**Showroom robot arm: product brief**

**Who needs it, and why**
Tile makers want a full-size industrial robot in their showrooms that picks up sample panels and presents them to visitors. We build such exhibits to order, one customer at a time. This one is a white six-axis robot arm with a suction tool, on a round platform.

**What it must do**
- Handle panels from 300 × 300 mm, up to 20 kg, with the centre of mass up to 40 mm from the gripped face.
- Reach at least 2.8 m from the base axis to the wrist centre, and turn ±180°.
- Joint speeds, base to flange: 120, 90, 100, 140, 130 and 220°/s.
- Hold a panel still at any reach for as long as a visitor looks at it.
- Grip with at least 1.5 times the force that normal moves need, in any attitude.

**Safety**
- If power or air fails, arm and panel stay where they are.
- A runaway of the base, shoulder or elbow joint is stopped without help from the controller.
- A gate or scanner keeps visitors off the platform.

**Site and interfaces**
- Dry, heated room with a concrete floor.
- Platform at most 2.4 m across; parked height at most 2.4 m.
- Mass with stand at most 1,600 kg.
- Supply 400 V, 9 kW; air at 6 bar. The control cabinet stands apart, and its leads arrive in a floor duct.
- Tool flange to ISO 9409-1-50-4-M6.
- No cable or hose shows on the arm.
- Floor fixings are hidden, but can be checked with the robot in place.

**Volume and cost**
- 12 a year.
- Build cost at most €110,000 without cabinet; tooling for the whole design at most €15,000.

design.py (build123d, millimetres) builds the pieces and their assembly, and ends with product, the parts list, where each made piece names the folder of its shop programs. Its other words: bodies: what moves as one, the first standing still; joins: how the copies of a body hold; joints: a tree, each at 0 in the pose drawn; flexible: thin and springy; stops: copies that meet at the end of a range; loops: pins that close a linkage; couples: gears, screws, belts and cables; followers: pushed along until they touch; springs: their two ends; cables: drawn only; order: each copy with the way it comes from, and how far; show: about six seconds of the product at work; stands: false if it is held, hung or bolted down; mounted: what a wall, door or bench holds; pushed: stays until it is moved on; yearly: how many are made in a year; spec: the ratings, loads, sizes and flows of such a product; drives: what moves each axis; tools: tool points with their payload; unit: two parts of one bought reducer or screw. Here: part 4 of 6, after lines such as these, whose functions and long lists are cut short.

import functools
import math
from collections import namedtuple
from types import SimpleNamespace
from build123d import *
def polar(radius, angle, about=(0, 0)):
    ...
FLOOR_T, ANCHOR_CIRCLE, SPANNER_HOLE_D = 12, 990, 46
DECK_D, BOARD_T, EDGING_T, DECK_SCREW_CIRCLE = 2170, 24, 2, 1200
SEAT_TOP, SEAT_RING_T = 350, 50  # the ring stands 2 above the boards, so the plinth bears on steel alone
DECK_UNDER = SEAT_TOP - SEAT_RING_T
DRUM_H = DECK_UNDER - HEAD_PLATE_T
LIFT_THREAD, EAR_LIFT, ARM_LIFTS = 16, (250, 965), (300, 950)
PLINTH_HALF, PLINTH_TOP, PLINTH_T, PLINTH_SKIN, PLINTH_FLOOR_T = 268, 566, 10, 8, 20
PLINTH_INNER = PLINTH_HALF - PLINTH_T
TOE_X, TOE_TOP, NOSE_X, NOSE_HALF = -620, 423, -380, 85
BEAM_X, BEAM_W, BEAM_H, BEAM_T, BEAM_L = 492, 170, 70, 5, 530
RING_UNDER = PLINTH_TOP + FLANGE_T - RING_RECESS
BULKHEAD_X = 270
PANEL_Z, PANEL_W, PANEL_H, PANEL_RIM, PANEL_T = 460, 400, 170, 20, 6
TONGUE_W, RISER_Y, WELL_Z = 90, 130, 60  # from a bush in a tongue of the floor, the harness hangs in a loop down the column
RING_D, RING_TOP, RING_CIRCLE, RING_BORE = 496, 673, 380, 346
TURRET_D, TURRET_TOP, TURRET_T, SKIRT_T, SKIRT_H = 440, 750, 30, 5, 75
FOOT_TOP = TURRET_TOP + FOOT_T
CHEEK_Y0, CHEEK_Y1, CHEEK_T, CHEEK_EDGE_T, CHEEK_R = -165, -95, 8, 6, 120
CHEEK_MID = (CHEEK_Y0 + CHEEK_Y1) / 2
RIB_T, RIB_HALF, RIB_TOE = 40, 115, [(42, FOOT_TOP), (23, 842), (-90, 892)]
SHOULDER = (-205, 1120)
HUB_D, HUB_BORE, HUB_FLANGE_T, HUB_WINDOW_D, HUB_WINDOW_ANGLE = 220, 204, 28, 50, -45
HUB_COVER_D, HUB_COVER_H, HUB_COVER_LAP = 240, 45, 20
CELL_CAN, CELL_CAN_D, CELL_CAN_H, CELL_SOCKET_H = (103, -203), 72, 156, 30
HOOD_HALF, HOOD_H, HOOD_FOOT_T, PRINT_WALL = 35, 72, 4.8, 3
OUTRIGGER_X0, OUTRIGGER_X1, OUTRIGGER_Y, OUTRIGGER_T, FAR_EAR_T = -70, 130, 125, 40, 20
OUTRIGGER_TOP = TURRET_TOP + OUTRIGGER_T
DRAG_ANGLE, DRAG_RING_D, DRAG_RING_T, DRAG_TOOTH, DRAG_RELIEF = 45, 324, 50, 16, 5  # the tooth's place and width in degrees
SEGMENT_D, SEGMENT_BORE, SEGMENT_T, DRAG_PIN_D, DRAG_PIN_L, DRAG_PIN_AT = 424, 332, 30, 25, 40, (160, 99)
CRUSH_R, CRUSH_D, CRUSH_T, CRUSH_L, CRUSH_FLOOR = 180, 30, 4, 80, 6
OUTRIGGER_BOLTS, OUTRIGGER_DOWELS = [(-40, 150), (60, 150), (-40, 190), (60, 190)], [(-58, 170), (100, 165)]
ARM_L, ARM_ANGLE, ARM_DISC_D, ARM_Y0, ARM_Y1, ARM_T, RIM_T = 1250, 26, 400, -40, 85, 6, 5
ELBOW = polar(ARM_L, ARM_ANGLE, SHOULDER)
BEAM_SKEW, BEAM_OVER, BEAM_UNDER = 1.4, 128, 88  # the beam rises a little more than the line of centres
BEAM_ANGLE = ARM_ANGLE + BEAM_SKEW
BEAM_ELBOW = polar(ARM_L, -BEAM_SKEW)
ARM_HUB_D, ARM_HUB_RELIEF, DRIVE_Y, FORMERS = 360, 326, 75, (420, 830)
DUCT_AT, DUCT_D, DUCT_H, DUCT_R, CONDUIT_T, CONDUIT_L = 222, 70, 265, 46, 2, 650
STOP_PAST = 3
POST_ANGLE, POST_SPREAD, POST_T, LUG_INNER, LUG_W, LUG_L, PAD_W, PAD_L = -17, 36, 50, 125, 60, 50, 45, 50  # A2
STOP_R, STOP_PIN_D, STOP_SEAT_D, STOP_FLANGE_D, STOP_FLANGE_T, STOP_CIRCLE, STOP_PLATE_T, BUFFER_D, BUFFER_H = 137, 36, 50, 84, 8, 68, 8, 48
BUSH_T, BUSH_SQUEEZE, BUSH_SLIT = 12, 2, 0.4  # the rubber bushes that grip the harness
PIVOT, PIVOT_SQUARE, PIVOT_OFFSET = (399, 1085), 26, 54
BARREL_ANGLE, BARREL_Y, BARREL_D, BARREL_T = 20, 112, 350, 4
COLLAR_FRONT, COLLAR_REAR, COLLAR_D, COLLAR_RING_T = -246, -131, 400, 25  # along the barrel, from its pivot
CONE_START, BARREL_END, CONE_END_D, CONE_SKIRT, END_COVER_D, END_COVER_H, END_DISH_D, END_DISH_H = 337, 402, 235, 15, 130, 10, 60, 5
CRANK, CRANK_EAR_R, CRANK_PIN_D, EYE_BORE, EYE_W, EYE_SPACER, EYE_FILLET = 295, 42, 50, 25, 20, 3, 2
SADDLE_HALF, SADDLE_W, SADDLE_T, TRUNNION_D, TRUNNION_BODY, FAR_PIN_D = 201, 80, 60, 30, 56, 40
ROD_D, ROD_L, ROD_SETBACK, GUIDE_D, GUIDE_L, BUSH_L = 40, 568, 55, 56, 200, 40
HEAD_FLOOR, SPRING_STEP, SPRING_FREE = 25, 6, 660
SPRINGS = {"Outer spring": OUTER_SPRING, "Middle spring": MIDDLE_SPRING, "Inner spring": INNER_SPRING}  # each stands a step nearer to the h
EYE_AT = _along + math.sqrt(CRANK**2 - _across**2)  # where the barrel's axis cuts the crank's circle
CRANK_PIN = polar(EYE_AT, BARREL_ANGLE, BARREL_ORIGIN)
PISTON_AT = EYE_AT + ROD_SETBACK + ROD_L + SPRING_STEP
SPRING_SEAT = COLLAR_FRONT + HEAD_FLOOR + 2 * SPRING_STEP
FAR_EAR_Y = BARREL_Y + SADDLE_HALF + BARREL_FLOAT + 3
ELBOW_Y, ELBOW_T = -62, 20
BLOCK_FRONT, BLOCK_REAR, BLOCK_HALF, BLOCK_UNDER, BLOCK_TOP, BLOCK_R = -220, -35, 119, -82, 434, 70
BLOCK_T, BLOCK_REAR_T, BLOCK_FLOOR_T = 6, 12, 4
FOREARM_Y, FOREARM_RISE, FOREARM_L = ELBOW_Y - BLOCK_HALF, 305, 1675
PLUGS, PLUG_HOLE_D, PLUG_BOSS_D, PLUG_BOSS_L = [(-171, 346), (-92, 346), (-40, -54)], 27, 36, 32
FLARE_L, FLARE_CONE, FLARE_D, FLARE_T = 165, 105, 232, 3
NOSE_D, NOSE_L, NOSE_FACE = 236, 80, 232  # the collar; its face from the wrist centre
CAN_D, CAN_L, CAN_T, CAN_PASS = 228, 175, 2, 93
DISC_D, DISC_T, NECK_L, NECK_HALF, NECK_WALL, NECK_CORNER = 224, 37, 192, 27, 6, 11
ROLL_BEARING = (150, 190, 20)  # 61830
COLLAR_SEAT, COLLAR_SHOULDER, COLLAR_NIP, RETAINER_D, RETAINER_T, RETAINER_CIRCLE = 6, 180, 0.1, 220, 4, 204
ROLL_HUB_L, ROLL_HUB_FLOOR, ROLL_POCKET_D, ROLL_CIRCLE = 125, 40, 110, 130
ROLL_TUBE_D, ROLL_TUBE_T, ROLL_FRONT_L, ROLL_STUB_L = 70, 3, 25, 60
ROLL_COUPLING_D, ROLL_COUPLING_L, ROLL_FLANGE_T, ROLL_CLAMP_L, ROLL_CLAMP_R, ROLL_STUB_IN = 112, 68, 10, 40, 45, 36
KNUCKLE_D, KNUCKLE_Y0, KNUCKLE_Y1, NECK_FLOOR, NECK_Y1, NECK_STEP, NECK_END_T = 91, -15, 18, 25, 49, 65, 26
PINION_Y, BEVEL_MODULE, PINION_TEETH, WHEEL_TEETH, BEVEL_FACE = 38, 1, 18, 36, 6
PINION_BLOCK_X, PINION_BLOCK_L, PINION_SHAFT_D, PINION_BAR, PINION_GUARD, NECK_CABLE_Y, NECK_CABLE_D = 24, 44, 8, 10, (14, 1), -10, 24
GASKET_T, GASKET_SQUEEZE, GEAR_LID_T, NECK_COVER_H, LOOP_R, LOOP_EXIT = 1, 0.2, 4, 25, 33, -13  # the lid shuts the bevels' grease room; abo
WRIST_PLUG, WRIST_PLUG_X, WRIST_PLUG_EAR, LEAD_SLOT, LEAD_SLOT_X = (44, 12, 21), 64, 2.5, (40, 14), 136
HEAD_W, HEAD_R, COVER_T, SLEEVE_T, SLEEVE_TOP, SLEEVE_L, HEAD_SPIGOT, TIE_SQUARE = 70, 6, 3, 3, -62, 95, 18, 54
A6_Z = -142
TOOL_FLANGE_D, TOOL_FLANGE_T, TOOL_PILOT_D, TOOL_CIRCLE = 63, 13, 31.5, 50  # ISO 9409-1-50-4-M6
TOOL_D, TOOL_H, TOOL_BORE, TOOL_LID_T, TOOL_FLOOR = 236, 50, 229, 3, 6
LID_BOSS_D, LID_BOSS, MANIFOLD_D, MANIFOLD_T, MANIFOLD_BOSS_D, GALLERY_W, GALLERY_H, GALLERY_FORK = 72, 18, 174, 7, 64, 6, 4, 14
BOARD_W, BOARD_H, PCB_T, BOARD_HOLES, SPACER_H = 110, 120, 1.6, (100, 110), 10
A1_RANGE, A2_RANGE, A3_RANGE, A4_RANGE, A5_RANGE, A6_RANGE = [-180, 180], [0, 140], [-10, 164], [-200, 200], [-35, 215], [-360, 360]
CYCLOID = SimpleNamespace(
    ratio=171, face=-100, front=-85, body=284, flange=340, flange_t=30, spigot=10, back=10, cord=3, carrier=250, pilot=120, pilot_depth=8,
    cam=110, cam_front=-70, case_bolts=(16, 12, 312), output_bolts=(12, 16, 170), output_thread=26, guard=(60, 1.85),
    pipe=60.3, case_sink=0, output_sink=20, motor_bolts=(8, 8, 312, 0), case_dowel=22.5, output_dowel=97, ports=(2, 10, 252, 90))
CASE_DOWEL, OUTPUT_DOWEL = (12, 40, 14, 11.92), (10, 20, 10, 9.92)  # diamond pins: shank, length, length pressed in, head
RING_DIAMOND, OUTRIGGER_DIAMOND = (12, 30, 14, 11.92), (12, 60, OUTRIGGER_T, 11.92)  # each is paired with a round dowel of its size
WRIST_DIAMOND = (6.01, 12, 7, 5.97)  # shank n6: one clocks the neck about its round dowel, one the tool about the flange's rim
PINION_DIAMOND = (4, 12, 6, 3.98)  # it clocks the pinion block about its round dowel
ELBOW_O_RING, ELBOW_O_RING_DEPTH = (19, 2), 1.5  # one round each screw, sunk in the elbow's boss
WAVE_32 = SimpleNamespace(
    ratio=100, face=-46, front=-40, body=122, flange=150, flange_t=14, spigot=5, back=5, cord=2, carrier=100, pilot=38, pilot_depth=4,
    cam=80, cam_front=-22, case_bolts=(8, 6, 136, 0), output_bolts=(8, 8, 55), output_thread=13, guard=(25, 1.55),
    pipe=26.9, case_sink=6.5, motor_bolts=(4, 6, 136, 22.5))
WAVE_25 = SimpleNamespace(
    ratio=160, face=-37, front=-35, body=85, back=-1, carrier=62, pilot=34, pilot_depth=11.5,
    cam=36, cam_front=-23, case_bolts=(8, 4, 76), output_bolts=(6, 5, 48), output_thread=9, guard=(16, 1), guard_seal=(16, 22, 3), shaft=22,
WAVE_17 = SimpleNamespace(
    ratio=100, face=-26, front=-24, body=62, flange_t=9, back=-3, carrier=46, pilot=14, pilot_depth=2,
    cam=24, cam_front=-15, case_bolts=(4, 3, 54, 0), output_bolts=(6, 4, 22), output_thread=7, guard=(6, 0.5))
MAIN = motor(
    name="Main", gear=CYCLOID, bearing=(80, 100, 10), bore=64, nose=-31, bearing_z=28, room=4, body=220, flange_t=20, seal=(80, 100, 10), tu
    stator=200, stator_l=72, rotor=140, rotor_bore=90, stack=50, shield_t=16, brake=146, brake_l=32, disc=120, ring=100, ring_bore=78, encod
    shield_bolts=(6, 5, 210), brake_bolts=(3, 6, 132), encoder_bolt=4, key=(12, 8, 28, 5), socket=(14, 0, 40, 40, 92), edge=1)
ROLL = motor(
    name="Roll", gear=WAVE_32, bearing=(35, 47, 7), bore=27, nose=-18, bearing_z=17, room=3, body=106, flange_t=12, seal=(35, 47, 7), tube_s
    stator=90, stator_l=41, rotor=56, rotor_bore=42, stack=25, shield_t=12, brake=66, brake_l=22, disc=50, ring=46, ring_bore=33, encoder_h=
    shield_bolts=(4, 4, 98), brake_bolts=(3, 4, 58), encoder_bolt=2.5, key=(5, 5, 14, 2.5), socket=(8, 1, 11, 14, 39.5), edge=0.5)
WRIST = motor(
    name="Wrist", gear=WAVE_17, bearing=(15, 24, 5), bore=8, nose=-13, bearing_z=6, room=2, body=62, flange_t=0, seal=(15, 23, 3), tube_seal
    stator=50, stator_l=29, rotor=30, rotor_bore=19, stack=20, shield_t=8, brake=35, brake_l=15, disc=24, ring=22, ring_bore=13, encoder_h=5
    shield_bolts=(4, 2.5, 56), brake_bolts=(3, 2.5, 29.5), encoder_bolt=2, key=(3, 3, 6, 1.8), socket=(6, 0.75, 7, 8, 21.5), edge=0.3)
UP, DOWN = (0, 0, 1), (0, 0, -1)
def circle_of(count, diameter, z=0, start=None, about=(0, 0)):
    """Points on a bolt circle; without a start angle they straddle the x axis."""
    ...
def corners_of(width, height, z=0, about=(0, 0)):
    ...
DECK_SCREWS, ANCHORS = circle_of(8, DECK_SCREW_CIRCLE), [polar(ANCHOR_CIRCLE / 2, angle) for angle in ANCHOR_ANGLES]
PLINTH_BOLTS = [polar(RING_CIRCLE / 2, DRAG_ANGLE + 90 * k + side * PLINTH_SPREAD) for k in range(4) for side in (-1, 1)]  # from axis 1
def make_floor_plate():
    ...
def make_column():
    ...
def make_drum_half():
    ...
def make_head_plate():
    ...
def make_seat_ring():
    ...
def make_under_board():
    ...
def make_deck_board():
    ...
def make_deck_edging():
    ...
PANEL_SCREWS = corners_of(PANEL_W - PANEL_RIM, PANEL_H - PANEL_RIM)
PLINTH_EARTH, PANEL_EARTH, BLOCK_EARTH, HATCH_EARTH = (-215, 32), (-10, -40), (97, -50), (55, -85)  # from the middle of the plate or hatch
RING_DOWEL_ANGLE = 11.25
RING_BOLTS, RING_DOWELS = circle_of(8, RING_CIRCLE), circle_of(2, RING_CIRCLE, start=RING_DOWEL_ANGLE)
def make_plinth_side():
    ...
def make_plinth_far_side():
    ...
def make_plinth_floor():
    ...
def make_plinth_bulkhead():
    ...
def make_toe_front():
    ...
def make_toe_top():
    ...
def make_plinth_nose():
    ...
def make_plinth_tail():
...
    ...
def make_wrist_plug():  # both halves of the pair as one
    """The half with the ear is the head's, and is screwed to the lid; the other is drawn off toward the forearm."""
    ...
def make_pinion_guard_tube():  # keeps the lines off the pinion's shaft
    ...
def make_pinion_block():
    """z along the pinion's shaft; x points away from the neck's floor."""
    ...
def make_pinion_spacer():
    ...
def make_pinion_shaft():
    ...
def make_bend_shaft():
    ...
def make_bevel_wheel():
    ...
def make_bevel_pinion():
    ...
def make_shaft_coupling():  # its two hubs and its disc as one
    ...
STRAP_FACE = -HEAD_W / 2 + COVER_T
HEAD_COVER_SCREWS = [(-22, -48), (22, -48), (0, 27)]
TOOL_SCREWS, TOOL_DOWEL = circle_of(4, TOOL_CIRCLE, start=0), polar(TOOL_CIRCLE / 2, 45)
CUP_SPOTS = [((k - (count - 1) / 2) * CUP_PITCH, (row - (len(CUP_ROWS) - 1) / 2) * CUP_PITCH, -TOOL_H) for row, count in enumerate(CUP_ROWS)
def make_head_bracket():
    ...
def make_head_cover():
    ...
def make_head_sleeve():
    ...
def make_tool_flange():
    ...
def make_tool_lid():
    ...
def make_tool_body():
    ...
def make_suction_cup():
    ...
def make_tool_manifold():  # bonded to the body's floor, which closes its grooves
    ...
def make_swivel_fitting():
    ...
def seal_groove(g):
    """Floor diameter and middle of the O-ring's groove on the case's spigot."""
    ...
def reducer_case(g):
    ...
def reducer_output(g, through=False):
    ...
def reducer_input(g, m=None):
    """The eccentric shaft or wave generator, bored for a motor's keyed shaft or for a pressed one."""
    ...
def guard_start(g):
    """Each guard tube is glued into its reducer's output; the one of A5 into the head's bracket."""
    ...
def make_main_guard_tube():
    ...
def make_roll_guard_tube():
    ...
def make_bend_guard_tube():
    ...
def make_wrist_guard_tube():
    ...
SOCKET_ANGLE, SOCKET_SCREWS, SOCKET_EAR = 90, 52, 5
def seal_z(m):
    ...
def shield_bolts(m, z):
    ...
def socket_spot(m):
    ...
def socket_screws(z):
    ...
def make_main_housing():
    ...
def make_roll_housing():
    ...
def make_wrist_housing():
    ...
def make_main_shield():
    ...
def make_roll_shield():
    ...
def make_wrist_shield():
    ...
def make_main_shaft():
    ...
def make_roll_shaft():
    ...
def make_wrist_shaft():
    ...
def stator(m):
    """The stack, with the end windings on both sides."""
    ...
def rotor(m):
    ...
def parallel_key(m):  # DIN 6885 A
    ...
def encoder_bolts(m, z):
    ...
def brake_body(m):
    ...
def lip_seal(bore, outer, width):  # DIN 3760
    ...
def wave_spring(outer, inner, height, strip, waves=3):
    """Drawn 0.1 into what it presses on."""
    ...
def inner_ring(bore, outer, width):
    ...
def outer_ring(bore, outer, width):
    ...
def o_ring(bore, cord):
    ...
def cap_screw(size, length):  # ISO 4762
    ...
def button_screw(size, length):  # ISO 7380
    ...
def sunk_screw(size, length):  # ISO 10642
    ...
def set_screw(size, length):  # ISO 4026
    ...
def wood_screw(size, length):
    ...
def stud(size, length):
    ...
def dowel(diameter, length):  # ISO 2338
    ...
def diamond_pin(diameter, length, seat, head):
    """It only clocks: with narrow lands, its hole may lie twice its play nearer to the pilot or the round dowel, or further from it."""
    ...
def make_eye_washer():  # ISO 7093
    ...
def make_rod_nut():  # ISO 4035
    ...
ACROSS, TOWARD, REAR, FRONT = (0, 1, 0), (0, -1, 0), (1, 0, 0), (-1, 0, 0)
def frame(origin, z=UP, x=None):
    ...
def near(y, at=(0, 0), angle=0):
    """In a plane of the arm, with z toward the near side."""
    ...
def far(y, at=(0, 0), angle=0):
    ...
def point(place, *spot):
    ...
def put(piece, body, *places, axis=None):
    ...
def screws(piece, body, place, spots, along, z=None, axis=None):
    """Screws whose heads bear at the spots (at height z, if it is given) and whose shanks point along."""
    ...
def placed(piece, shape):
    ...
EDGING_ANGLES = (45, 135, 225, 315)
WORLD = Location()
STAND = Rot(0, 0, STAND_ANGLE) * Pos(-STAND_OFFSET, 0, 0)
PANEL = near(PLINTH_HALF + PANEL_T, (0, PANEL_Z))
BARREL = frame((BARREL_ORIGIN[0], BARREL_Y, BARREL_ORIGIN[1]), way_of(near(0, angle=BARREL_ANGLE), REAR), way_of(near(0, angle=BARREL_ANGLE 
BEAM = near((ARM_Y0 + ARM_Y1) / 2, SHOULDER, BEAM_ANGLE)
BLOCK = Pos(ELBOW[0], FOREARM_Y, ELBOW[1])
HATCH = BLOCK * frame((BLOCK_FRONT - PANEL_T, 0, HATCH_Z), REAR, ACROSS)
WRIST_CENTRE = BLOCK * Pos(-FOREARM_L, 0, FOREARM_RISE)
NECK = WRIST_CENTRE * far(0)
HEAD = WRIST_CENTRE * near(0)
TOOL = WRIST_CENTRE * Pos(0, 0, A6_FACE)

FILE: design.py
def along_neck(x, y=0):
    return WRIST_CENTRE * frame((x, y, 0), REAR, ACROSS)


Drive = namedtuple("Drive", "motor place holder")
DRIVES = {
    "A1": Drive(MAIN, frame((0, 0, A1_Z), DOWN, (*polar(1, A1_ANGLE), 0)), "base"),
    "A2": Drive(MAIN, far(DRIVE_Y, SHOULDER, ARM_ANGLE), "lower arm"),
    "A3": Drive(MAIN, far(DRIVE_Y, ELBOW, ARM_ANGLE + 180), "lower arm"),
    "A4": Drive(ROLL, BLOCK * frame((A4_X, 0, FOREARM_RISE), REAR, DOWN), "forearm"),
    "A5": Drive(WRIST, WRIST_CENTRE * frame((NECK_L + ROLL_HUB_FLOOR, PINION_Y, 0), REAR, UP), "neck"),
    "A6": Drive(WRIST, WRIST_CENTRE * frame((0, 0, A6_Z), UP, FRONT), "head")}
BEND_GEAR = NECK * Pos(0, 0, KNUCKLE_Y1)

# Stand and plinth
put("Floor plate", "base", STAND)
put("Column", "base", Pos(0, 0, FLOOR_T))
put("Drum half", "base", STAND, STAND * Rot(0, 0, 180))
put("Head plate", "base", STAND * Pos(0, 0, DRUM_H))
put("Seat ring", "base", Pos(0, 0, DECK_UNDER))
for board, z in (("Under board", DECK_UNDER), ("Deck board", DECK_UNDER + BOARD_T)):
    put(board, "base", STAND * Pos(0, 0, z), STAND * Pos(0, 0, z + BOARD_T) * Rot(180, 0, 0))
put("Deck edging", "base", *(STAND * Pos(0, 0, DECK_UNDER) * Rot(0, 0, angle) for angle in EDGING_ANGLES))
screws("Deck screw", "base", STAND, DECK_SCREWS, UP, DRUM_H)
put("Plinth floor", "base", Pos(0, 0, SEAT_TOP))
put("Plinth side", "base", near(-PLINTH_INNER))
put("Plinth far side", "base", near(PLINTH_HALF))
put("Plinth bulkhead", "base", *(frame((side * BULKHEAD_X, 0, SEAT_TOP + PLINTH_FLOOR_T), (side, 0, 0), UP) for side in (-1, 1)))
put("Toe front", "base", frame((TOE_X, 0, SEAT_TOP), REAR, UP))
put("Toe top", "base", Pos(TOE_X, 0, TOE_TOP - PLINTH_SKIN))
put("Plinth nose", "base", Pos(0, 0, TOE_TOP))
put("Plinth tail", "base", near(PLINTH_INNER))
put("Plinth top", "base", Pos(0, 0, PLINTH_TOP - PLINTH_T))
put("Plinth flange", "base", Pos(0, 0, PLINTH_TOP))
put("Rear beam", "base", near(BEAM_L / 2, (BEAM_X, PLINTH_TOP + BEAM_H / 2)))
put("Beam end", "base", *(near(y, (BEAM_X, PLINTH_TOP + BEAM_H / 2)) for y in (-BEAM_L / 2, BEAM_L / 2 + BEAM_T)))
screws("Plinth screw", "base", WORLD, PLINTH_BOLTS, DOWN, SEAT_TOP + PLINTH_FLOOR_T)
put("Base ring", "base", Pos(0, 0, RING_UNDER))
for piece, (x, y, _) in zip(("Ring dowel", "Ring diamond pin"), RING_DOWELS):
    put(piece, "base", Pos(x, y, RING_UNDER - RING_DIAMOND[2]) * Rot(0, 0, RING_DOWEL_ANGLE))
screws("Ring screw", "base", WORLD, OPEN_BOLTS, DOWN, RING_TOP - M16_SINK)
put("Drag pin", "base", *(Pos(p.X, p.Y, RING_TOP - DRAG_PIN_L / 2) for p in DRAG_PINS))
SEGMENT = Pos(0, 0, RING_TOP) * Rot(0, 0, DRAG_ANGLE)
CRUSH_TUBES = [SEGMENT * frame(by_crush_tube(side, CRUSH_R, CRUSH_L, SEGMENT_T / 2), by_crush_tube(side, 0, -1)) for side in (-1, 1)]
put("Stop segment", "base", SEGMENT)
screws("Segment screw", "base", SEGMENT, SEGMENT_BOLTS, DOWN, SEGMENT_T - M16_SINK)
put("Crush tube", "base", *CRUSH_TUBES)
put("Crush tube screw, thread lock", "base", *(place * Pos(0, 0, CRUSH_FLOOR) for place in CRUSH_TUBES))
put("Drag ring", "stop ring", SEGMENT)

# Connector plate and hatch
put("Connector plate", "base", PANEL)
put("Block hatch", "forearm", HATCH)
put("Motor connector", "base", PANEL * Pos(*POWER_PLUG))
put("Signal connector", "base", PANEL * Pos(*SIGNAL_PLUG))
put("Air coupling", "base", PANEL * Pos(*AIR_PLUG))
screws("Unit screw", "base", PANEL, corners_of(*PLUG_SCREWS, about=POWER_PLUG) + corners_of(*PLUG_SCREWS, about=SIGNAL_PLUG), UP, -4, "plugs")
for where, body, place, terminal, board, rim in (("plinth", "base", PANEL, PANEL_TERMINAL, PANEL_BOARD, PANEL_SCREWS), ("block", "forearm", HATCH, HATCH_TERMINAL, HATCH_BOARD, HATCH_SCREWS)):
    put("Terminal block", body, place * Pos(*terminal, PANEL_T) * Rot(0, 0, 90), axis=where)
    screws("Unit screw", body, place, circle_of(2, TERMINAL_SCREWS, 0, 0, terminal), DOWN, PANEL_T + 5, where)
    put("Board spacer", body, *(place * Pos(*p) for p in corners_of(*BOARD_HOLES, PANEL_T, board)), axis=where)
    put("Interface board", body, place * Pos(*board, PANEL_T + SPACER_H), axis=where)
    screws("Board screw", body, place, corners_of(*BOARD_HOLES, about=board), DOWN, PANEL_T + SPACER_H + PCB_T, where)
    screws("Panel screw, thread lock", body, place, rim, UP, axis=where)
put("Vacuum ejector", "forearm", HATCH * Pos(*HATCH_EJECTOR, PANEL_T))
screws("Unit screw", "forearm", HATCH, pair_of(EJECTOR_SCREWS, HATCH_EJECTOR), DOWN, PANEL_T + 5, "block")
EARTHS = {"plinth frame": ("base", PANEL * Pos(*PLINTH_EARTH, PANEL_T + PLINTH_T)), "plinth": ("base", PANEL * Pos(*PANEL_EARTH, PANEL_T) * Rot(0, 0, 180)),
          "block frame": ("forearm", HATCH * Pos(*BLOCK_EARTH, PANEL_T + BLOCK_T) * Rot(0, 0, 90)), "block": ("forearm", HATCH * Pos(*HATCH_EARTH, PANEL_T) * Rot(0, 0, 180)),
          "turret": ("turret", Pos(*TURRET_EARTH, TURRET_TOP) * Rot(0, 0, -90)), "arm": ("lower arm", far(ARM_Y1, SHOULDER, BEAM_ANGLE) * Pos(ARM_EARTH[0], -ARM_EARTH[1]) * Rot(0, 0, 90))}
for where, (body, place) in EARTHS.items():
    put("Earth washer", body, place, axis=where)
    put("Earth lug", body, place * Pos(0, 0, SERRATED_T), axis=where)
    put("Earth screw", body, place * Pos(0, 0, SERRATED_T + LUG_T), axis=where)

# Turret
put("Turret plate", "turret", Pos(0, 0, TURRET_TOP - TURRET_T))
put("Turret striker", "turret", Pos(*STRIKER_AT, STRIKER_ROOT))
put("Turret skirt", "turret", Pos(0, 0, TURRET_TOP - SKIRT_H))
put("Turret foot", "turret", Pos(0, 0, TURRET_TOP))
put("Inner cheek", "turret", near(CHEEK_Y1))
put("Cheek edge", "turret", near(CHEEK_Y1 - CHEEK_T))
put("Outer cheek", "turret", near(CHEEK_Y0 + CHEEK_T))
put("Cheek rib", "turret", near(CHEEK_Y0))
put("Shoulder hub", "turret", near(OUTPUT_Y, SHOULDER))
put("Shoulder flange", "turret", near(OUTPUT_Y, SHOULDER))
put("Shoulder cover", "turret", near(CHEEK_Y0 - RIB_T, SHOULDER))
put("Shoulder cap", "turret", near(CHEEK_Y0 - RIB_T - HUB_COVER_H, SHOULDER))
put("Cap O-ring", "turret", near(CHEEK_Y0 - RIB_T - HUB_COVER_H - CAP_RING_Z, SHOULDER))
for spots, way in HUB_COVER_SCREWS:
    screws("Cover set screw", "turret", near(CHEEK_Y0 - RIB_T, SHOULDER), spots, way)
put("Stop post", "turret", near(CHEEK_Y1 + POST_T, SHOULDER, POST_ANGLE))
put("Hub grommet", "turret", near(CHEEK_MID, SHOULDER, HUB_WINDOW_ANGLE) * frame((HUB_D / 2 + 3, 0, 0), FRONT))
screws("Turret screw", "turret", WORLD, bolts(CYCLOID.output_bolts), DOWN, TURRET_TOP - M16_SINK)
screws("Shoulder screw", "turret", near(OUTPUT_Y, SHOULDER), bolts(CYCLOID.output_bolts), DOWN, HUB_FLANGE_T)
put("Near trunnion", "turret", far(CHEEK_Y0 + CHEEK_T, PIVOT))
screws("Trunnion screw", "turret", far(CHEEK_Y0, PIVOT), PIVOT_SCREWS, UP)
put("Outrigger", "turret", Pos(0, 0, TURRET_TOP))
put("Far ear", "turret", near(FAR_EAR_Y + FAR_EAR_T))
put("Far trunnion", "turret", near(FAR_EAR_Y + FAR_EAR_T, PIVOT))
screws("Outrigger screw", "turret", WORLD, OUTRIGGER_BOLTS, DOWN, OUTRIGGER_TOP)
OUTRIGGER_LINE = Vector(*OUTRIGGER_DOWELS[1]) - Vector(*OUTRIGGER_DOWELS[0])
for piece, spot in zip(("Outrigger dowel", "Outrigger diamond pin"), OUTRIGGER_DOWELS):
    put(piece, "turret", frame((*spot, OUTRIGGER_TOP), DOWN, OUTRIGGER_LINE))
put("Hole plug", "turret", Pos(*KEY_HOLE, OUTRIGGER_TOP), axis="turret")
put("Harness hood", "turret", Pos(0, 0, TURRET_TOP))
screws("Cover screw", "turret", WORLD, HOOD_SCREWS, DOWN, TURRET_TOP + HOOD_FOOT_T, "hood")
CELLS = Pos(*CELL_CAN, FOOT_TOP)
put("Cell socket", "turret", CELLS)
put("Lead sleeve", "turret", CELLS * frame((0, 25, CELL_LEAD_Z - FOOT_TOP), ACROSS))
put("Cell pack", "turret", CELLS * Pos(0, 0, CELL_SOCKET_H + 6))
put("Cell can", "turret", CELLS * Pos(0, 0, CELL_SOCKET_H))
put("Cell stud", "turret", CELLS * Pos(0, 0, CELL_SOCKET_H + CELL_CAN_H + 12))
put("Cell knob", "turret", CELLS * Pos(0, 0, CELL_SOCKET_H + CELL_CAN_H))

# Lower arm
put("Arm near plate", "lower arm", near(ARM_Y0 + ARM_T, SHOULDER, BEAM_ANGLE))
put("Arm far plate", "lower arm", near(ARM_Y1, SHOULDER, BEAM_ANGLE))
put("Shoulder rim", "lower arm", near(ARM_Y1 - ARM_T, SHOULDER, BEAM_ANGLE))
put("Elbow rim", "lower arm", near(ARM_Y1 - ARM_T, ELBOW, BEAM_ANGLE))
put("Arm top flange", "lower arm", BEAM * frame((TOP_FLANGE[0], BEAM_OVER - RIM_T, 0), ACROSS, REAR))
put("Arm under flange", "lower arm", BEAM * frame((UNDER_FLANGE[0], -BEAM_UNDER, 0), ACROSS, REAR))
put("Arm former", "lower arm", *(BEAM * frame((x, 0, 0), REAR, ACROSS) for x in FORMERS))
put("Arm conduit", "lower arm", BEAM * frame(((BEAM_ELBOW[0] - CONDUIT_L) / 2, BEAM_ELBOW[1] / 2, 0), REAR))
put("Arm hub", "lower arm", far(ARM_Y0 + ARM_T, SHOULDER, ARM_ANGLE), far(ARM_Y0 + ARM_T, ELBOW, ARM_ANGLE + 180))
put("Stop plate", "lower arm", near(ARM_Y0 + ARM_T + STOP_PLATE_T, ELBOW, BEAM_ANGLE))
STOP_LUGS = (near(ARM_Y0, SHOULDER, POST_ANGLE + POST_SPREAD + STOP_PAST - A2_RANGE[0]), far(ARM_Y0 - POST_T, SHOULDER, POST_ANGLE - POST_SPREAD - STOP_PAST - A2_RANGE[1]))
for place in STOP_LUGS:
    put("Stop lug", "lower arm", place)
    put("Shoulder buffer", "lower arm", place)
    screws("Buffer screw, thread lock", "lower arm", place, [(PAD_MID, LUG_L, POST_T / 2)], TOWARD)
put("Crank pin", "lower arm", far(ARM_Y0, CRANK_PIN))
put("Eye spacer", "lower arm", far(ARM_Y0 + EYE_Y - EYE_SPACER, CRANK_PIN))
put("Rod end ball", "lower arm", far(BARREL_Y, CRANK_PIN))
put("Eye washer", "lower arm", far(BARREL_Y + EYE_W / 2, CRANK_PIN))
screws("Eye screw, thread lock", "lower arm", far(BARREL_Y + EYE_W / 2 + 2.5, CRANK_PIN), [(0, 0, 0)], DOWN)
for axis in ("A2", "A3"):
    put("Drive cover", "lower arm", DRIVES[axis].place, axis=axis)
    for spots, way in DUCT_SCREWS:
        screws("Cover screw", "lower arm", DRIVES[axis].place, [Vector(spots[0]) - Vector(way) * (PRINT_WALL + 0.3)], way, axis=axis)

# Balancer
put("Barrel", "barrel", BARREL * Pos(0, 0, BARREL_START))
put("Collar ring", "barrel", BARREL * Pos(0, 0, COLLAR_REAR - COLLAR_RING_T))
put("Barrel cone", "barrel", BARREL * frame((0, 0, BARREL_END), DOWN, REAR))
put("Barrel cover", "barrel", BARREL * Pos(0, 0, BARREL_END))
screws("Barrel cover screw", "barrel", BARREL, circle_of(4, END_CIRCLE), DOWN, BARREL_END + END_COVER_H - 4)
for piece in ("Trunnion saddle", "Trunnion bush"):
    put(piece, "barrel", *(BARREL * frame((-PIVOT_OFFSET, side * SADDLE_HALF, 0), (0, side, 0), REAR) for side in (-1, 1)))
put("Balancer head", "barrel", BARREL * Pos(0, 0, COLLAR_FRONT))
screws("Balancer screw", "barrel", BARREL, circle_of(8, COLLAR_CIRCLE), UP, COLLAR_FRONT + 23)
put("Rod guide", "barrel", BARREL * Pos(0, 0, COLLAR_FRONT))
screws("Guide screw", "barrel", BARREL, circle_of(4, GUIDE_CIRCLE), DOWN, COLLAR_FRONT + HEAD_FLOOR + 12)
put("Rod bush", "barrel", *(BARREL * Pos(0, 0, COLLAR_FRONT + z) for z in (0, GUIDE_L - BUSH_L)))
for k, piece in enumerate(SPRINGS):
    put(piece, "barrel", BARREL * Pos(0, 0, SPRING_SEAT - k * SPRING_STEP))
put("Balancer rod", "rod", BARREL * Pos(0, 0, EYE_AT + ROD_SETBACK))
put("Spring piston", "rod", BARREL * Pos(0, 0, PISTON_AT))
screws("Piston screw, thread lock", "rod", BARREL, [(0, 0, PISTON_AT + 14)], DOWN)
put("Rod end", "rod", BARREL * Pos(0, 0, EYE_AT))
put("Rod nut", "rod", BARREL * Pos(0, 0, EYE_AT + ROD_SETBACK - 12))

# Forearm
A3_STOP = polar(STOP_R, 180, ELBOW)
put("Elbow plate", "forearm", far(ELBOW_Y, ELBOW))
put("Elbow cap", "forearm", near(ELBOW_Y, ELBOW))
screws("Cap lock screw", "forearm", BLOCK, [(BLOCK_REAR - BLOCK_REAR_T, BLOCK_HALF - CAP_LOCK_Z, 0)], REAR)
put("Stop pin", "forearm", far(ELBOW_Y, A3_STOP))
put("Stop buffer", "forearm", far(ELBOW_Y + STOP_NOSE, A3_STOP))
screws("Stop pin screw", "forearm", far(ELBOW_Y, ELBOW), STOP_SCREWS, UP, -STOP_FLANGE_T)
put("Elbow O-ring", "forearm", *(far(ELBOW_Y, ELBOW) * Pos(*spot) for spot in bolts(CYCLOID.output_bolts, ELBOW_BOSS - ELBOW_O_RING_DEPTH / 2)))
screws("Elbow screw", "forearm", far(DRIVE_Y, ELBOW), bolts(CYCLOID.output_bolts), DOWN, CYCLOID.back - CYCLOID.output_sink)
for piece, x in (("Block shell", 0), ("Block front", BLOCK_FRONT), ("Block rear", BLOCK_REAR - BLOCK_REAR_T)):
    put(piece, "forearm", BLOCK * frame((x, 0, 0), REAR, ACROSS))
put("Block floor", "forearm", near(FOREARM_Y + BLOCK_INNER, ELBOW))
BOSSES = {"block": ("forearm", [BLOCK * far(-BLOCK_INNER, spot) for spot in PLUGS]),
          "cheek": ("turret", [near(CHEEK_Y1 - CHEEK_T) * frame(h.at + h.along * CHEEK_EDGE_T, h.along) for h in CHEEK_EDGE_HOLES]),
          "arm": ("lower arm", [BEAM * frame((x, BEAM_OVER - RIM_T, 0), TOWARD) for x in ARM_LIFTS])}
for where, (body, places) in BOSSES.items():
    for place in places:
        put("Plug boss", body, place, axis=where)
        screws("Plug screw", body, place, [(0, 0, 10)], UP, axis=where)
put("Hole plug", "forearm", BLOCK * far(BLOCK_HALF, CLAMP_HOLE), axis="block")
put("Forearm tube", "forearm", along_neck(NOSE_FACE + NOSE_L))
put("Forearm flare", "forearm", along_neck(FOREARM_L + BLOCK_FRONT - FLARE_L))
put("Forearm collar", "forearm", along_neck(NOSE_FACE))
put("Bearing retainer", "forearm", along_neck(NOSE_FACE + COLLAR_SEAT - RETAINER_T))
screws("Retainer screw, thread lock", "forearm", along_neck(NOSE_FACE), RETAINER_SCREWS, UP, COLLAR_SEAT - RETAINER_T)
CAN_END = BLOCK_REAR + CAN_L - A4_X
put("Motor can", "forearm", DRIVES["A4"].place * frame((0, 0, CAN_END), DOWN, REAR))
put("Can stud", "forearm", *(DRIVES["A4"].place * Pos(x, y, CAN_END + 18) for x, y, _ in CAN_STUDS))
put("Can knob", "forearm", *(DRIVES["A4"].place * Pos(x, y, CAN_END) for x, y, _ in CAN_STUDS))

# Roll tube, neck, head and tool
ROLL_OUTPUT = DRIVES["A4"].place * frame((0, 0, WAVE_32.face), DOWN, FRONT)
STUB_END = ROLL_OUTPUT * Pos(0, 0, ROLL_COUPLING_L - ROLL_STUB_IN)
put("Roll coupling", "neck", ROLL_OUTPUT)
screws("Roll output screw", "neck", ROLL_OUTPUT, bolts(WAVE_32.output_bolts, start=0), DOWN, ROLL_FLANGE_T)
screws("Roll clamp screw", "neck", ROLL_OUTPUT, [(-ROLL_CLAMP_R, CLAMP_SEAT, CLAMP_Z)], TOWARD)
put("Roll stub", "neck", STUB_END)
put("Stub key", "neck", STUB_END * frame((STUB.shaft / 2 - STUB.key[3], 0, STUB.keys[0]), REAR, UP))
put("Roll tube", "neck", along_neck(NECK_L + ROLL_HUB_L + ROLL_FRONT_L))
put("Roll front flange", "neck", along_neck(NECK_L + ROLL_HUB_L))
screws("Roll hub screw", "neck", along_neck(NECK_L + ROLL_HUB_L), circle_of(4, ROLL_CIRCLE), DOWN, 8)
put("Roll hub", "neck", along_neck(NECK_L))
put("Collar bearing inner ring", "neck", along_neck(NECK_L + JOURNAL))
put("Collar bearing outer ring", "forearm", along_neck(NECK_L + JOURNAL))
put("Collar clip", "neck", along_neck(NECK_L + CLIP_Z0))
put("Wrist neck", "neck", NECK)
screws("Neck screw", "neck", along_neck(NECK_L), NECK_BOLTS, DOWN, ROLL_HUB_FLOOR)
for piece, spot in zip(("Dowel", "Wrist diamond pin"), NECK_DOWELS):
    put(piece, "neck", along_neck(NECK_L - WRIST_DIAMOND[2]) * Pos(*spot) * Rot(0, 0, 90), axis="neck")
put("Wrist plug", "neck", NECK * Pos(0, 0, GEAR_LID_Y + GEAR_LID_T))
screws("Wrist plug screw", "neck", NECK, PLUG_EARS, DOWN, GEAR_LID_Y + GEAR_LID_T + WRIST_PLUG_EAR)
put("Gear gasket", "neck", NECK * Pos(0, 0, NECK_Y1 - GASKET_SQUEEZE / 2))
put("Gear lid", "neck", NECK * Pos(0, 0, GEAR_LID_Y))
put("Bend guard seal", "neck", NECK * Pos(0, 0, GEAR_LID_Y + GEAR_LID_T - WAVE_25.guard_seal[2]))
screws("Gear lid screw", "neck", NECK, GEAR_LID_SCREWS, DOWN, GEAR_LID_Y + GEAR_LID_T)
put("Neck cover", "neck", NECK * Pos(0, 0, GEAR_LID_Y + GEAR_LID_T))
screws("Neck cover screw", "neck", NECK, NECK_COVER_SCREWS, DOWN, GEAR_LID_Y + GEAR_LID_T + NECK_COVER_H)
put("Pinion block", "neck", along_neck(PINION_BLOCK_X, PINION_Y))
screws("Knuckle screw", "neck", NECK, A5_CASE_SCREWS, DOWN, NECK_FLOOR, "case")
screws("Pinion block screw", "neck", NECK, PINION_BLOCK_SCREWS, DOWN, NECK_Y1 - PINION_SINK)
for piece, spot in zip(("Pinion block dowel", "Pinion block diamond pin"), PINION_BLOCK_DOWELS):
    put(piece, "neck", NECK * Pos(*spot, NECK_FLOOR - PINION_DIAMOND[2]) * Rot(0, 0, 90))
put("Pinion guard tube", "neck", along_neck(PINION_GUARD_X, PINION_Y))
put("Pinion spacer", "neck", along_neck(0, PINION_Y))
for x in PINION_BEARINGS:
    put("Pinion bearing inner ring", "A5 rotor", along_neck(x, PINION_Y))
    put("Pinion bearing outer ring", "neck", along_neck(x, PINION_Y))
put("Pinion shaft", "A5 rotor", along_neck(0, PINION_Y))
put("Bevel pinion", "A5 rotor", along_neck(0, PINION_Y))
put("Shaft coupling", "A5 rotor", WRIST_CENTRE * frame((COUPLING_X, PINION_Y, 0), REAR, UP))
screws("Coupling screw, thread lock", "A5 rotor", along_neck(COUPLING_X), [(PINION_Y + COUPLING_FLAT[0] + 6, 0, COUPLING_SCREW_Z)], FRONT)
put("Bevel wheel", "A5 input", NECK * frame((0, 0, PINION_Y), DOWN, REAR))
put("Bend shaft", "A5 input", BEND_GEAR)
for body, z in (("neck", 0), ("head", A5_NEAR_BEARING)):
    put("Bend bearing inner ring", "A5 input", BEND_GEAR * Pos(0, 0, z))
    put("Bend bearing outer ring", body, BEND_GEAR * Pos(0, 0, z))
put("Bend wave spring", "neck", BEND_GEAR * Pos(0, 0, A5_BEARING[2]))
put("Head bracket", "head", HEAD)
screws("Bracket screw", "head", HEAD, bolts(WAVE_25.output_bolts, start=0), DOWN, -STRAP_FACE - 5.2)
put("Head cover", "head", HEAD * Pos(0, 0, -STRAP_FACE))
screws("Head cover screw", "head", HEAD, HEAD_COVER_SCREWS, DOWN, HEAD_W / 2)
put("Head sleeve", "head", WRIST_CENTRE * Pos(0, 0, SLEEVE_TOP - SLEEVE_L))
screws("Tie screw", "head", DRIVES["A6"].place, corners_of(TIE_SQUARE, TIE_SQUARE), UP, WAVE_17.front + 5.2)
put("Tool flange", "tool", TOOL)
screws("Flange screw", "tool", TOOL, bolts(WAVE_17.output_bolts, start=0), UP, -5)
put("Wrist diamond pin", "tool", TOOL * frame((*TOOL_DOWEL, WRIST_DIAMOND[2] - TOOL_FLANGE_T), DOWN, (*TOOL_DOWEL, 0)), axis="tool")
for piece in ("Tool lid", "Tool manifold", "Tool body"):
    put(piece, "tool", TOOL)

screws("Tool screw", "tool", TOOL, TOOL_SCREWS, UP, -TOOL_H)
put("Swivel fitting", "tool", TOOL * Pos(0, 0, -LID_BOSS))
put("Suction cup", "tool", *(TOOL * Pos(*spot) for spot in CUP_SPOTS))

# Reducers: name, sizes, place of the case and of the output, and the bodies of case, output and input
Gear = namedtuple("Gear", "name sizes place output_place holder output input")
GEARS = {
    "A1": Gear("Main", CYCLOID, DRIVES["A1"].place, DRIVES["A1"].place, "base", "turret", "A1 rotor"),
    "A2": Gear("Main", CYCLOID, DRIVES["A2"].place, far(DRIVE_Y, SHOULDER), "lower arm", "turret", "A2 rotor"),
    "A3": Gear("Main", CYCLOID, DRIVES["A3"].place, far(DRIVE_Y, ELBOW), "lower arm", "forearm", "A3 rotor"),
    "A4": Gear("Roll", WAVE_32, DRIVES["A4"].place, DRIVES["A4"].place, "forearm", "neck", "A4 rotor"),
    "A5": Gear("Bend", WAVE_25, BEND_GEAR, BEND_GEAR, "neck", "head", "A5 input"),
    "A6": Gear("Wrist", WAVE_17, DRIVES["A6"].place, DRIVES["A6"].place, "head", "tool", "A6 rotor")}


def gear_parts(axis):
    """The pieces that are the case, output and input of an axis's reducer."""
    name = GEARS[axis].name
    return f"{name} reducer case", "Elbow reducer output" if axis == "A3" else f"{name} reducer output", f"{name} reducer input"


for axis, g in GEARS.items():
    for piece, body, place in zip(gear_parts(axis), (g.holder, g.output, g.input), (g.place, g.output_place, g.place)):
        put(piece, body, place, axis=axis)
    put(f"{g.name} guard tube", g.output, g.place * Pos(0, 0, guard_start(g.sizes)), axis=axis)
    if g.sizes is CYCLOID:
        put("Case dowel", g.holder, g.place * Pos(*polar(CYCLOID.case_bolts[2] / 2, CYCLOID.case_dowel), -CYCLOID.flange_t - CASE_DOWEL[2]) * Rot(0, 0, CYCLOID.case_dowel), axis=axis)
        put("Output dowel", g.output, g.output_place * Pos(CYCLOID.output_dowel, 0, CYCLOID.face + OUTPUT_DOWEL[2]) * Rot(180, 0, 0), axis=axis)

for axis, (m, place, holder) in DRIVES.items():
    turning = f"{axis} rotor"
    for part in ("housing", "stator", "shield", "brake", "encoder head"):
        put(f"{m.name} {part}", holder, place, axis=axis)
    for part in ("shaft", "rotor", "brake disc", "encoder ring"):
        put(f"{m.name} {part}", turning, place, axis=axis)
    for z in (m.bearing_z, m.length):
        put(f"{m.name} bearing inner ring", turning, place * Pos(0, 0, z), axis=axis)
        put(f"{m.name} bearing outer ring", holder, place * Pos(0, 0, z), axis=axis)
    put(f"{m.name} wave spring", holder, place * Pos(0, 0, m.spring_z), axis=axis)
    put(f"{m.name} key", turning, *(place * frame((m.shaft / 2 - m.key[3], 0, z), REAR, UP) for z in m.keys), axis=axis)
    put(f"{m.name} socket", holder, place * Pos(*socket_spot(m), m.rim_z), axis=axis)
    screws(f"{m.name} shield screw", holder, place, shield_bolts(m, m.rim_z), DOWN, axis=axis)
    screws(f"{m.name} brake screw", holder, place, bolts(m.brake_bolts, m.encoder_z), DOWN, axis=axis)
    screws(f"{m.name} encoder screw", holder, place, encoder_bolts(m, m.end), DOWN, axis=axis)
    if axis != "A5":  # this motor stands in a dry bay
        put(f"{m.name} shaft seal", holder, place * Pos(0, 0, seal_z(m)), axis=axis)
        put(f"{m.name} tube seal", turning, place * Pos(0, 0, m.nose), axis=axis)
    if m is MAIN:
        screws("Unit screw", holder, place, socket_screws(m.rim_z + SOCKET_EAR), DOWN, axis=axis)
        for piece, spot in zip(("Grease nipple", "Grease vent"), bolts(CYCLOID.ports, m.flange_t)):
            put(piece, holder, place * Pos(*spot), axis=axis)
    if m.flange_t:
        put(f"{m.name} O-ring", holder, place * Pos(0, 0, seal_groove(m.gear)[1]), axis=axis)
        screws(f"{m.name} case screw", holder, place, bolts(m.gear.case_bolts), DOWN, -m.gear.case_sink, axis)
        screws(f"{m.name} motor screw", holder, place, bolts(m.gear.motor_bolts), DOWN, m.flange_t, axis)
    else:
        screws(f"{m.name} case screw", holder, place, bolts(m.gear.case_bolts, start=0), UP, -19.5, axis)


# The way of the main harness, and the bushes that hold it on both sides of A1, A2 and A3
def on(body, place, *spots):
    return [(body, point(place, *spot)) for spot in spots]


LOOP_Z = DUCT_H - 27
ARM_MID, DUCT_BUSH_Z, HUB_BUSH_Y = (ARM_Y0 + ARM_Y1) / 2 - DRIVE_Y, ARM_Y1 - ARM_T / 2 - DRIVE_Y, OUTPUT_Y - 10
SPINE = dict(zip(
    ("panel", "floor bush", "well", "under A1", "turret bush", "hood", "cheek foot", "cheek", "hub", "hub bush", "behind A2", "over duct 1", "duct bush 1", "arm foot", "arm head", "duct bush 2", "over duct 2", "behind A3", "A3"),
    on("base", WORLD, (0, RISER_Y, PANEL_Z), (0, RISER_Y, SEAT_TOP + PLINTH_FLOOR_T / 2), (0, RISER_Y, WELL_Z), (0, 0, WELL_Z))
    + on("turret", WORLD, (0, 0, TURRET_TOP - 22), (0, 0, 793), (0, CHEEK_MID, 798), (0, CHEEK_MID, SHOULDER[1] + SHOULDER[0]), (SHOULDER[0], CHEEK_MID, SHOULDER[1]), (SHOULDER[0], HUB_BUSH_Y, SHOULDER[1]))
    + on("lower arm", DRIVES["A2"].place, (0, 0, LOOP_Z), (DUCT_AT, 0, LOOP_Z), (DUCT_AT, 0, DUCT_BUSH_Z), (DUCT_AT, 0, ARM_MID))
    + on("lower arm", DRIVES["A3"].place, (DUCT_AT, 0, ARM_MID), (DUCT_AT, 0, DUCT_BUSH_Z), (DUCT_AT, 0, LOOP_Z), (0, 0, LOOP_Z), (0, 0, 0))))


def strand(a, b, last):
    """The corners of one cable of the main harness, which lies at a, b in the bundle, from the plinth's floor to that station of the spine."""
    offset, corners, stations = Vector(a, b, 0), [], list(SPINE.values())
    for (_, before), (body, spot), (_, after) in zip(stations, stations[1:list(SPINE).index(last) + 1], stations[2:]):
        way_in, way_out = (spot - before).normalized(), (after - spot).normalized()
        mitre = (way_in + way_out).normalized()
        corners.append((body, spot + offset - way_in * (offset.dot(mitre) / way_in.dot(mitre))))
        offset -= mitre * (2 * offset.dot(mitre))
    return corners


for piece, station in (("Turret bush", "turret bush"), ("Turret bush", "hub bush"), ("Turret bush", "floor bush"), ("Duct bush", "duct bush 1"), ("Duct bush", "duct bush 2")):
    body, centre = SPINE[station]
    x, y = (strand(*step_aside, station)[-1][1] - centre for step_aside in ((1, 0), (0, 1)))
    put(piece, body, frame(centre, x.cross(y), x) * Pos(0, 0, -BUSH_T / 2))
put("Elbow bush", "forearm", near(HUB_BUSH_Y + BUSH_T / 2, ELBOW))

if __name__ == "__main__":
    assembly = Compound(children=[
        *placed("Floor plate", make_floor_plate()),  # Floor plate
        *placed("Column", make_column()),  # Column
        *placed("Drum half", make_drum_half()),  # Drum half
        *placed("Head plate", make_head_plate()),  # Head plate
        *placed("Seat ring", make_seat_ring()),  # Seat ring
        *placed("Under board", make_under_board()),  # Under board
        *placed("Deck board", make_deck_board()),  # Deck board
        *placed("Deck edging", make_deck_edging()),  # Deck edging
        *placed("Plinth floor", make_plinth_floor()),  # Plinth floor
        *placed("Plinth side", make_plinth_side()),  # Plinth side
        *placed("Plinth far side", make_plinth_far_side()),  # Plinth far side
        *placed("Plinth bulkhead", make_plinth_bulkhead()),  # Plinth bulkhead
        *placed("Toe front", make_toe_front()),  # Toe front
        *placed("Toe top", make_toe_top()),  # Toe top
        *placed("Plinth nose", make_plinth_nose()),  # Plinth nose
        *placed("Plinth tail", make_plinth_tail()),  # Plinth tail
        *placed("Plinth top", make_plinth_top()),  # Plinth top
        *placed("Plinth flange", make_plinth_flange()),  # Plinth flange
        *placed("Rear beam", make_rear_beam()),  # Rear beam
        *placed("Beam end", make_beam_end()),  # Beam end
        *placed("Connector plate", make_connector_plate()),  # Connector plate
        *placed("Block hatch", make_block_hatch()),  # Block hatch
        *placed("Interface board", make_interface_board()),  # Interface board
        *placed("Base ring", make_base_ring()),  # Base ring
        *placed("Turret plate", make_turret_plate()),  # Turret plate
        *placed("Turret skirt", make_turret_skirt()),  # Turret skirt
        *placed("Turret foot", make_turret_foot()),  # Turret foot
        *placed("Inner cheek", make_inner_cheek()),  # Inner cheek
        *placed("Cheek edge", make_cheek_edge()),  # Cheek edge
        *placed("Outer cheek", make_outer_cheek()),  # Outer cheek
        *placed("Cheek rib", make_cheek_rib()),  # Cheek rib
        *placed("Shoulder hub", make_shoulder_hub()),  # Shoulder hub
        *placed("Shoulder flange", make_shoulder_flange()),  # Shoulder flange
        *placed("Shoulder cover", make_shoulder_cover()),  # Shoulder cover
        *placed("Shoulder cap", make_shoulder_cap()),  # Shoulder cap
        *placed("Stop post", make_stop_post()),  # Stop post
        *placed("Stop buffer", make_stop_buffer()),  # Stop buffer
        *placed("Near trunnion", make_near_trunnion()),  # Near trunnion
        *placed("Outrigger", make_outrigger()),  # Outrigger
        *placed("Far ear", make_far_ear()),  # Far ear
        *placed("Far trunnion", make_far_trunnion()),  # Far trunnion
        *placed("Harness hood", make_harness_hood()),  # Harness hood
        *placed("Cell socket", make_cell_socket()),  # Cell socket
        *placed("Cell can", make_cell_can()),  # Cell can
        *placed("Cell knob", make_cell_knob()),  # Cell knob
        *placed("Arm near plate", make_arm_near_plate()),  # Arm near plate
        *placed("Arm far plate", make_arm_far_plate()),  # Arm far plate
        *placed("Shoulder rim", make_shoulder_rim()),  # Shoulder rim
        *placed("Elbow rim", make_elbow_rim()),  # Elbow rim
        *placed("Arm top flange", make_arm_top_flange()),  # Arm top flange
        *placed("Arm under flange", make_arm_under_flange()),  # Arm under flange
        *placed("Arm former", make_arm_former()),  # Arm former
        *placed("Arm hub", make_arm_hub()),  # Arm hub
        *placed("Crank pin", make_crank_pin()),  # Crank pin
        *placed("Drive cover", make_drive_cover()),  # Drive cover
        *placed("Barrel", make_barrel()),  # Barrel
        *placed("Collar ring", make_collar_ring()),  # Collar ring
        *placed("Barrel cone", make_barrel_cone()),  # Barrel cone
        *placed("Barrel cover", make_barrel_cover()),  # Barrel cover
        *placed("Trunnion saddle", make_trunnion_saddle()),  # Trunnion saddle
        *placed("Balancer head", make_balancer_head()),  # Balancer head
        *placed("Rod guide", make_rod_guide()),  # Rod guide
        *placed("Outer spring", make_outer_spring()),  # Outer spring
        *placed("Inner spring", make_inner_spring()),  # Inner spring
        *placed("Balancer rod", make_balancer_rod()),  # Balancer rod
        *placed("Spring piston", make_spring_piston()),  # Spring piston
        *placed("Elbow plate", make_elbow_plate()),  # Elbow plate
        *placed("Stop pin", make_stop_pin()),  # Stop pin
        *placed("Elbow cap", make_elbow_cap()),  # Elbow cap
        *placed("Block shell", make_block_shell()),  # Block shell
        *placed("Block front", make_block_front()),  # Block front
        *placed("Block rear", make_block_rear()),  # Block rear
        *placed("Block floor", make_block_floor()),  # Block floor
        *placed("Plug boss", make_plug_boss()),  # Plug boss
        *placed("Forearm tube", make_forearm_tube()),  # Forearm tube
        *placed("Forearm flare", make_forearm_flare()),  # Forearm flare
        *placed("Forearm collar", make_forearm_collar()),  # Forearm collar
        *placed("Motor can", make_motor_can()),  # Motor can
        *placed("Can knob", make_can_knob()),  # Can knob
        *placed("Roll stub", make_roll_stub()),  # Roll stub
        *placed("Roll tube", make_roll_tube()),  # Roll tube
        *placed("Roll front flange", make_roll_front_flange()),  # Roll front flange
        *placed("Roll hub", make_roll_hub()),  # Roll hub
        *placed("Wrist neck", make_wrist_neck()),  # Wrist neck
        *placed("Neck cover", make_neck_cover()),  # Neck cover
        *placed("Pinion block", make_pinion_block()),  # Pinion block
        *placed("Pinion spacer", make_pinion_spacer()),  # Pinion spacer
        *placed("Pinion shaft", make_pinion_shaft()),  # Pinion shaft
        *placed("Bend shaft", make_bend_shaft()),  # Bend shaft
        *placed("Head bracket", make_head_bracket()),  # Head bracket
        *placed("Head cover", make_head_cover()),  # Head cover
        *placed("Head sleeve", make_head_sleeve()),  # Head sleeve
        *placed("Tool flange", make_tool_flange()),  # Tool flange
        *placed("Tool lid", make_tool_lid()),  # Tool lid
        *placed("Tool body", make_tool_body()),  # Tool body
        *placed("Turret bush", make_turret_bush()),  # Turret bush
        *placed("Duct bush", make_duct_bush()),  # Duct bush
        *placed("Elbow bush", make_elbow_bush()),  # Elbow bush
        *placed("Main guard tube", make_main_guard_tube()),  # Main guard tube
        *placed("Roll guard tube", make_roll_guard_tube()),  # Roll guard tube
        *placed("Bend guard tube", make_bend_guard_tube()),  # Bend guard tube
        *placed("Wrist guard tube", make_wrist_guard_tube()),  # Wrist guard tube
        *placed("Main housing", make_main_housing()),  # Main housing
        *placed("Main shield", make_main_shield()),  # Main shield
        *placed("Main shaft", make_main_shaft()),  # Main shaft
        *placed("Roll housing", make_roll_housing()),  # Roll housing
        *placed("Roll shield", make_roll_shield()),  # Roll shield
        *placed("Roll shaft", make_roll_shaft()),  # Roll shaft
        *placed("Wrist housing", make_wrist_housing()),  # Wrist housing
        *placed("Wrist shield", make_wrist_shield()),  # Wrist shield
        *placed("Wrist shaft", make_wrist_shaft()),  # Wrist shaft
        *placed("Turret striker", make_turret_striker()),  # Turret striker
        *placed("Drag ring", make_drag_ring()),  # Drag ring
        *placed("Stop lug", make_stop_lug()),  # Stop lug
        *placed("Stop plate", make_stop_plate()),  # Stop plate
        *placed("Arm conduit", make_arm_conduit()),  # Arm conduit
        *placed("Eye spacer", make_eye_spacer()),  # Eye spacer
        *placed("Bearing retainer", make_bearing_retainer()),  # Bearing retainer
        *placed("Gear gasket", make_gear_gasket()),  # Gear gasket
        *placed("Gear lid", make_gear_lid()),  # Gear lid
        *placed("Pinion guard tube", make_pinion_guard_tube()),  # Pinion guard tube
        *placed("Tool manifold", make_tool_manifold()),  # Tool manifold
        *placed("Middle spring", make_middle_spring()),  # Middle spring
        *placed("Stop segment", make_stop_segment()),  # Stop segment
        *placed("Crush tube", make_crush_tube()),  # Crush tube
        *placed("Deck screw", wood_screw(6, 35)),  # Deck screw
        *placed("Plinth screw", cap_screw(20, 50)),  # Plinth screw
        *placed("Ring dowel", dowel(*RING_DIAMOND[:2])),  # Ring dowel
        *placed("Ring diamond pin", diamond_pin(*RING_DIAMOND)),  # Ring diamond pin
        *placed("Ring screw", cap_screw(16, 80)),  # Ring screw
        *placed("Segment screw", cap_screw(16, 110)),  # Segment screw
        *placed("Crush tube screw, thread lock", cap_screw(6, 20)),  # Crush tube screw, thread lock
        *placed("Drag pin", dowel(DRAG_PIN_D, DRAG_PIN_L)),  # Drag pin
        *placed("Motor connector", make_base_connector()),  # Motor connector
        *placed("Signal connector", make_base_connector()),  # Signal connector
        *placed("Air coupling", make_air_coupling()),  # Air coupling
        *placed("Unit screw", cap_screw(4, 10)),  # Unit screw
        *placed("Terminal block", make_terminal_block()),  # Terminal block
        *placed("Board spacer", make_board_spacer()),  # Board spacer
        *placed("Board screw", cap_screw(3, 16)),  # Board screw
        *placed("Cover screw", button_screw(5, 12)),  # Cover screw
        *placed("Panel screw, thread lock", button_screw(5, 12)),  # Panel screw, thread lock
        *placed("Earth screw", cap_screw(5, 8)),  # Earth screw
        *placed("Earth lug", make_earth_lug()),  # Earth lug
        *placed("Earth washer", make_earth_washer()),  # Earth washer
        *placed("Hole plug", make_hole_plug()),  # Hole plug
        *placed("Cap O-ring", o_ring(55, CAP_RING)),  # Cap O-ring
        *placed("Coupling screw, thread lock", set_screw(4, 6)),  # Coupling screw, thread lock
        *placed("Elbow O-ring", o_ring(*ELBOW_O_RING)),  # Elbow O-ring
        *placed("Vacuum ejector", make_vacuum_ejector()),  # Vacuum ejector
        *placed("Cover set screw", set_screw(4, 5)),  # Cover set screw
        *placed("Turret screw", cap_screw(16, 35)),  # Turret screw
        *placed("Shoulder screw", cap_screw(16, 50)),  # Shoulder screw
        *placed("Trunnion screw", cap_screw(8, 20)),  # Trunnion screw
        *placed("Outrigger screw", cap_screw(16, 65)),  # Outrigger screw
        *placed("Outrigger dowel", dowel(*OUTRIGGER_DIAMOND[:2])),  # Outrigger dowel
        *placed("Outrigger diamond pin", diamond_pin(*OUTRIGGER_DIAMOND)),  # Outrigger diamond pin
        *placed("Hub grommet", make_hub_grommet()),  # Hub grommet
        *placed("Lead sleeve", make_lead_sleeve()),  # Lead sleeve
        *placed("Shoulder buffer", make_shoulder_buffer()),  # Shoulder buffer
        *placed("Buffer screw, thread lock", cap_screw(10, 60)),  # Buffer screw, thread lock
        *placed("Cell pack", make_cell_pack()),  # Cell pack
        *placed("Cell stud", stud(6, 210)),  # Cell stud
        *placed("Rod end", make_rod_end()),  # Rod end
        *placed("Rod end ball", make_rod_end_ball()),  # Rod end ball
        *placed("Eye washer", make_eye_washer()),  # Eye washer
        *placed("Eye screw, thread lock", cap_screw(10, 20)),  # Eye screw, thread lock
        *placed("Rod nut", make_rod_nut()),  # Rod nut
        *placed("Barrel cover screw", cap_screw(4, 10)),  # Barrel cover screw
        *placed("Trunnion bush", make_trunnion_bush()),  # Trunnion bush
        *placed("Balancer screw", cap_screw(10, 80)),  # Balancer screw
        *placed("Guide screw", cap_screw(8, 35)),  # Guide screw
        *placed("Rod bush", make_rod_bush()),  # Rod bush
        *placed("Piston screw, thread lock", cap_screw(16, 50)),  # Piston screw, thread lock
        *placed("Elbow screw", cap_screw(16, 110)),  # Elbow screw
        *placed("Stop pin screw", cap_screw(8, 20)),  # Stop pin screw
        *placed("Cap lock screw", cap_screw(4, 20)),  # Cap lock screw
        *placed("Plug screw", cap_screw(16, 20)),  # Plug screw
        *placed("Can stud", stud(8, 180)),  # Can stud
        *placed("Roll output screw", cap_screw(8, 20)),  # Roll output screw
        *placed("Roll coupling", make_roll_coupling()),  # Roll coupling
        *placed("Roll clamp screw", cap_screw(10, 35)),  # Roll clamp screw
        *placed("Stub key", parallel_key(STUB)),  # Stub key
        *placed("Roll hub screw", cap_screw(8, 20)),  # Roll hub screw
        *placed("Collar bearing inner ring", inner_ring(*ROLL_BEARING)),  # Collar bearing inner ring
        *placed("Collar bearing outer ring", outer_ring(*ROLL_BEARING)),  # Collar bearing outer ring
        *placed("Collar clip", make_collar_clip()),  # Collar clip
        *placed("Retainer screw, thread lock", cap_screw(4, 10)),  # Retainer screw, thread lock
        *placed("Neck screw", cap_screw(8, 55)),  # Neck screw
        *placed("Dowel", dowel(6, 12)),  # Dowel
        *placed("Wrist diamond pin", diamond_pin(*WRIST_DIAMOND)),  # Wrist diamond pin
        *placed("Neck cover screw", cap_screw(3, 35)),  # Neck cover screw
        *placed("Knuckle screw", cap_screw(4, 14)),  # Knuckle screw
        *placed("Pinion block screw", cap_screw(4, 20)),  # Pinion block screw
        *placed("Pinion block dowel", dowel(*PINION_DIAMOND[:2])),  # Pinion block dowel
        *placed("Pinion block diamond pin", diamond_pin(*PINION_DIAMOND)),  # Pinion block diamond pin
        *placed("Gear lid screw", sunk_screw(3, 10)),  # Gear lid screw
        *placed("Wrist plug", make_wrist_plug()),  # Wrist plug
        *placed("Wrist plug screw", cap_screw(3, 6)),  # Wrist plug screw
        *placed("Pinion bearing inner ring", inner_ring(*PINION_BEARING)),  # Pinion bearing inner ring
        *placed("Pinion bearing outer ring", outer_ring(*PINION_BEARING)),  # Pinion bearing outer ring
        *placed("Bend bearing inner ring", inner_ring(*A5_BEARING)),  # Bend bearing inner ring
        *placed("Bend bearing outer ring", outer_ring(*A5_BEARING)),  # Bend bearing outer ring
        *placed("Bend wave spring", wave_spring(A5_BEARING[1] - 0.5, A5_LIP - 0.5, *A5_SPRING)),  # Bend wave spring
        *placed("Bend guard seal", lip_seal(*WAVE_25.guard_seal)),  # Bend guard seal
        *placed("Bevel pinion", make_bevel_pinion()),  # Bevel pinion
        *placed("Bevel wheel", make_bevel_wheel()),  # Bevel wheel
        *placed("Shaft coupling", make_shaft_coupling()),  # Shaft coupling
        *placed("Bracket screw", cap_screw(5, 16)),  # Bracket screw
        *placed("Head cover screw", sunk_screw(3, 10)),  # Head cover screw
        *placed("Tie screw", cap_screw(5, 90)),  # Tie screw
        *placed("Flange screw", cap_screw(4, 10)),  # Flange screw
        *placed("Tool screw", sunk_screw(6, 45)),  # Tool screw
        *placed("Swivel fitting", make_swivel_fitting()),  # Swivel fitting
        *placed("Suction cup", make_suction_cup()),  # Suction cup
        *placed("Main reducer case", reducer_case(CYCLOID)),  # Main reducer case
        *placed("Main reducer output", reducer_output(CYCLOID)),  # Main reducer output
        *placed("Main reducer input", reducer_input(CYCLOID, MAIN)),  # Main reducer input
        *placed("Roll reducer case", reducer_case(WAVE_32)),  # Roll reducer case
        *placed("Roll reducer output", reducer_output(WAVE_32)),  # Roll reducer output
        *placed("Roll reducer input", reducer_input(WAVE_32, ROLL)),  # Roll reducer input
        *placed("Bend reducer case", reducer_case(WAVE_25)),  # Bend reducer case
        *placed("Bend reducer output", reducer_output(WAVE_25)),  # Bend reducer output
        *placed("Bend reducer input", reducer_input(WAVE_25)),  # Bend reducer input
        *placed("Wrist reducer case", reducer_case(WAVE_17)),  # Wrist reducer case
        *placed("Wrist reducer output", reducer_output(WAVE_17)),  # Wrist reducer output
        *placed("Wrist reducer input", reducer_input(WAVE_17, WRIST)),  # Wrist reducer input
        *placed("Elbow reducer output", reducer_output(CYCLOID, through=True)),  # Elbow reducer output
        *placed("Main stator", stator(MAIN)),  # Main stator
        *placed("Main rotor", rotor(MAIN)),  # Main rotor
        *placed("Main brake", brake_body(MAIN)),  # Main brake
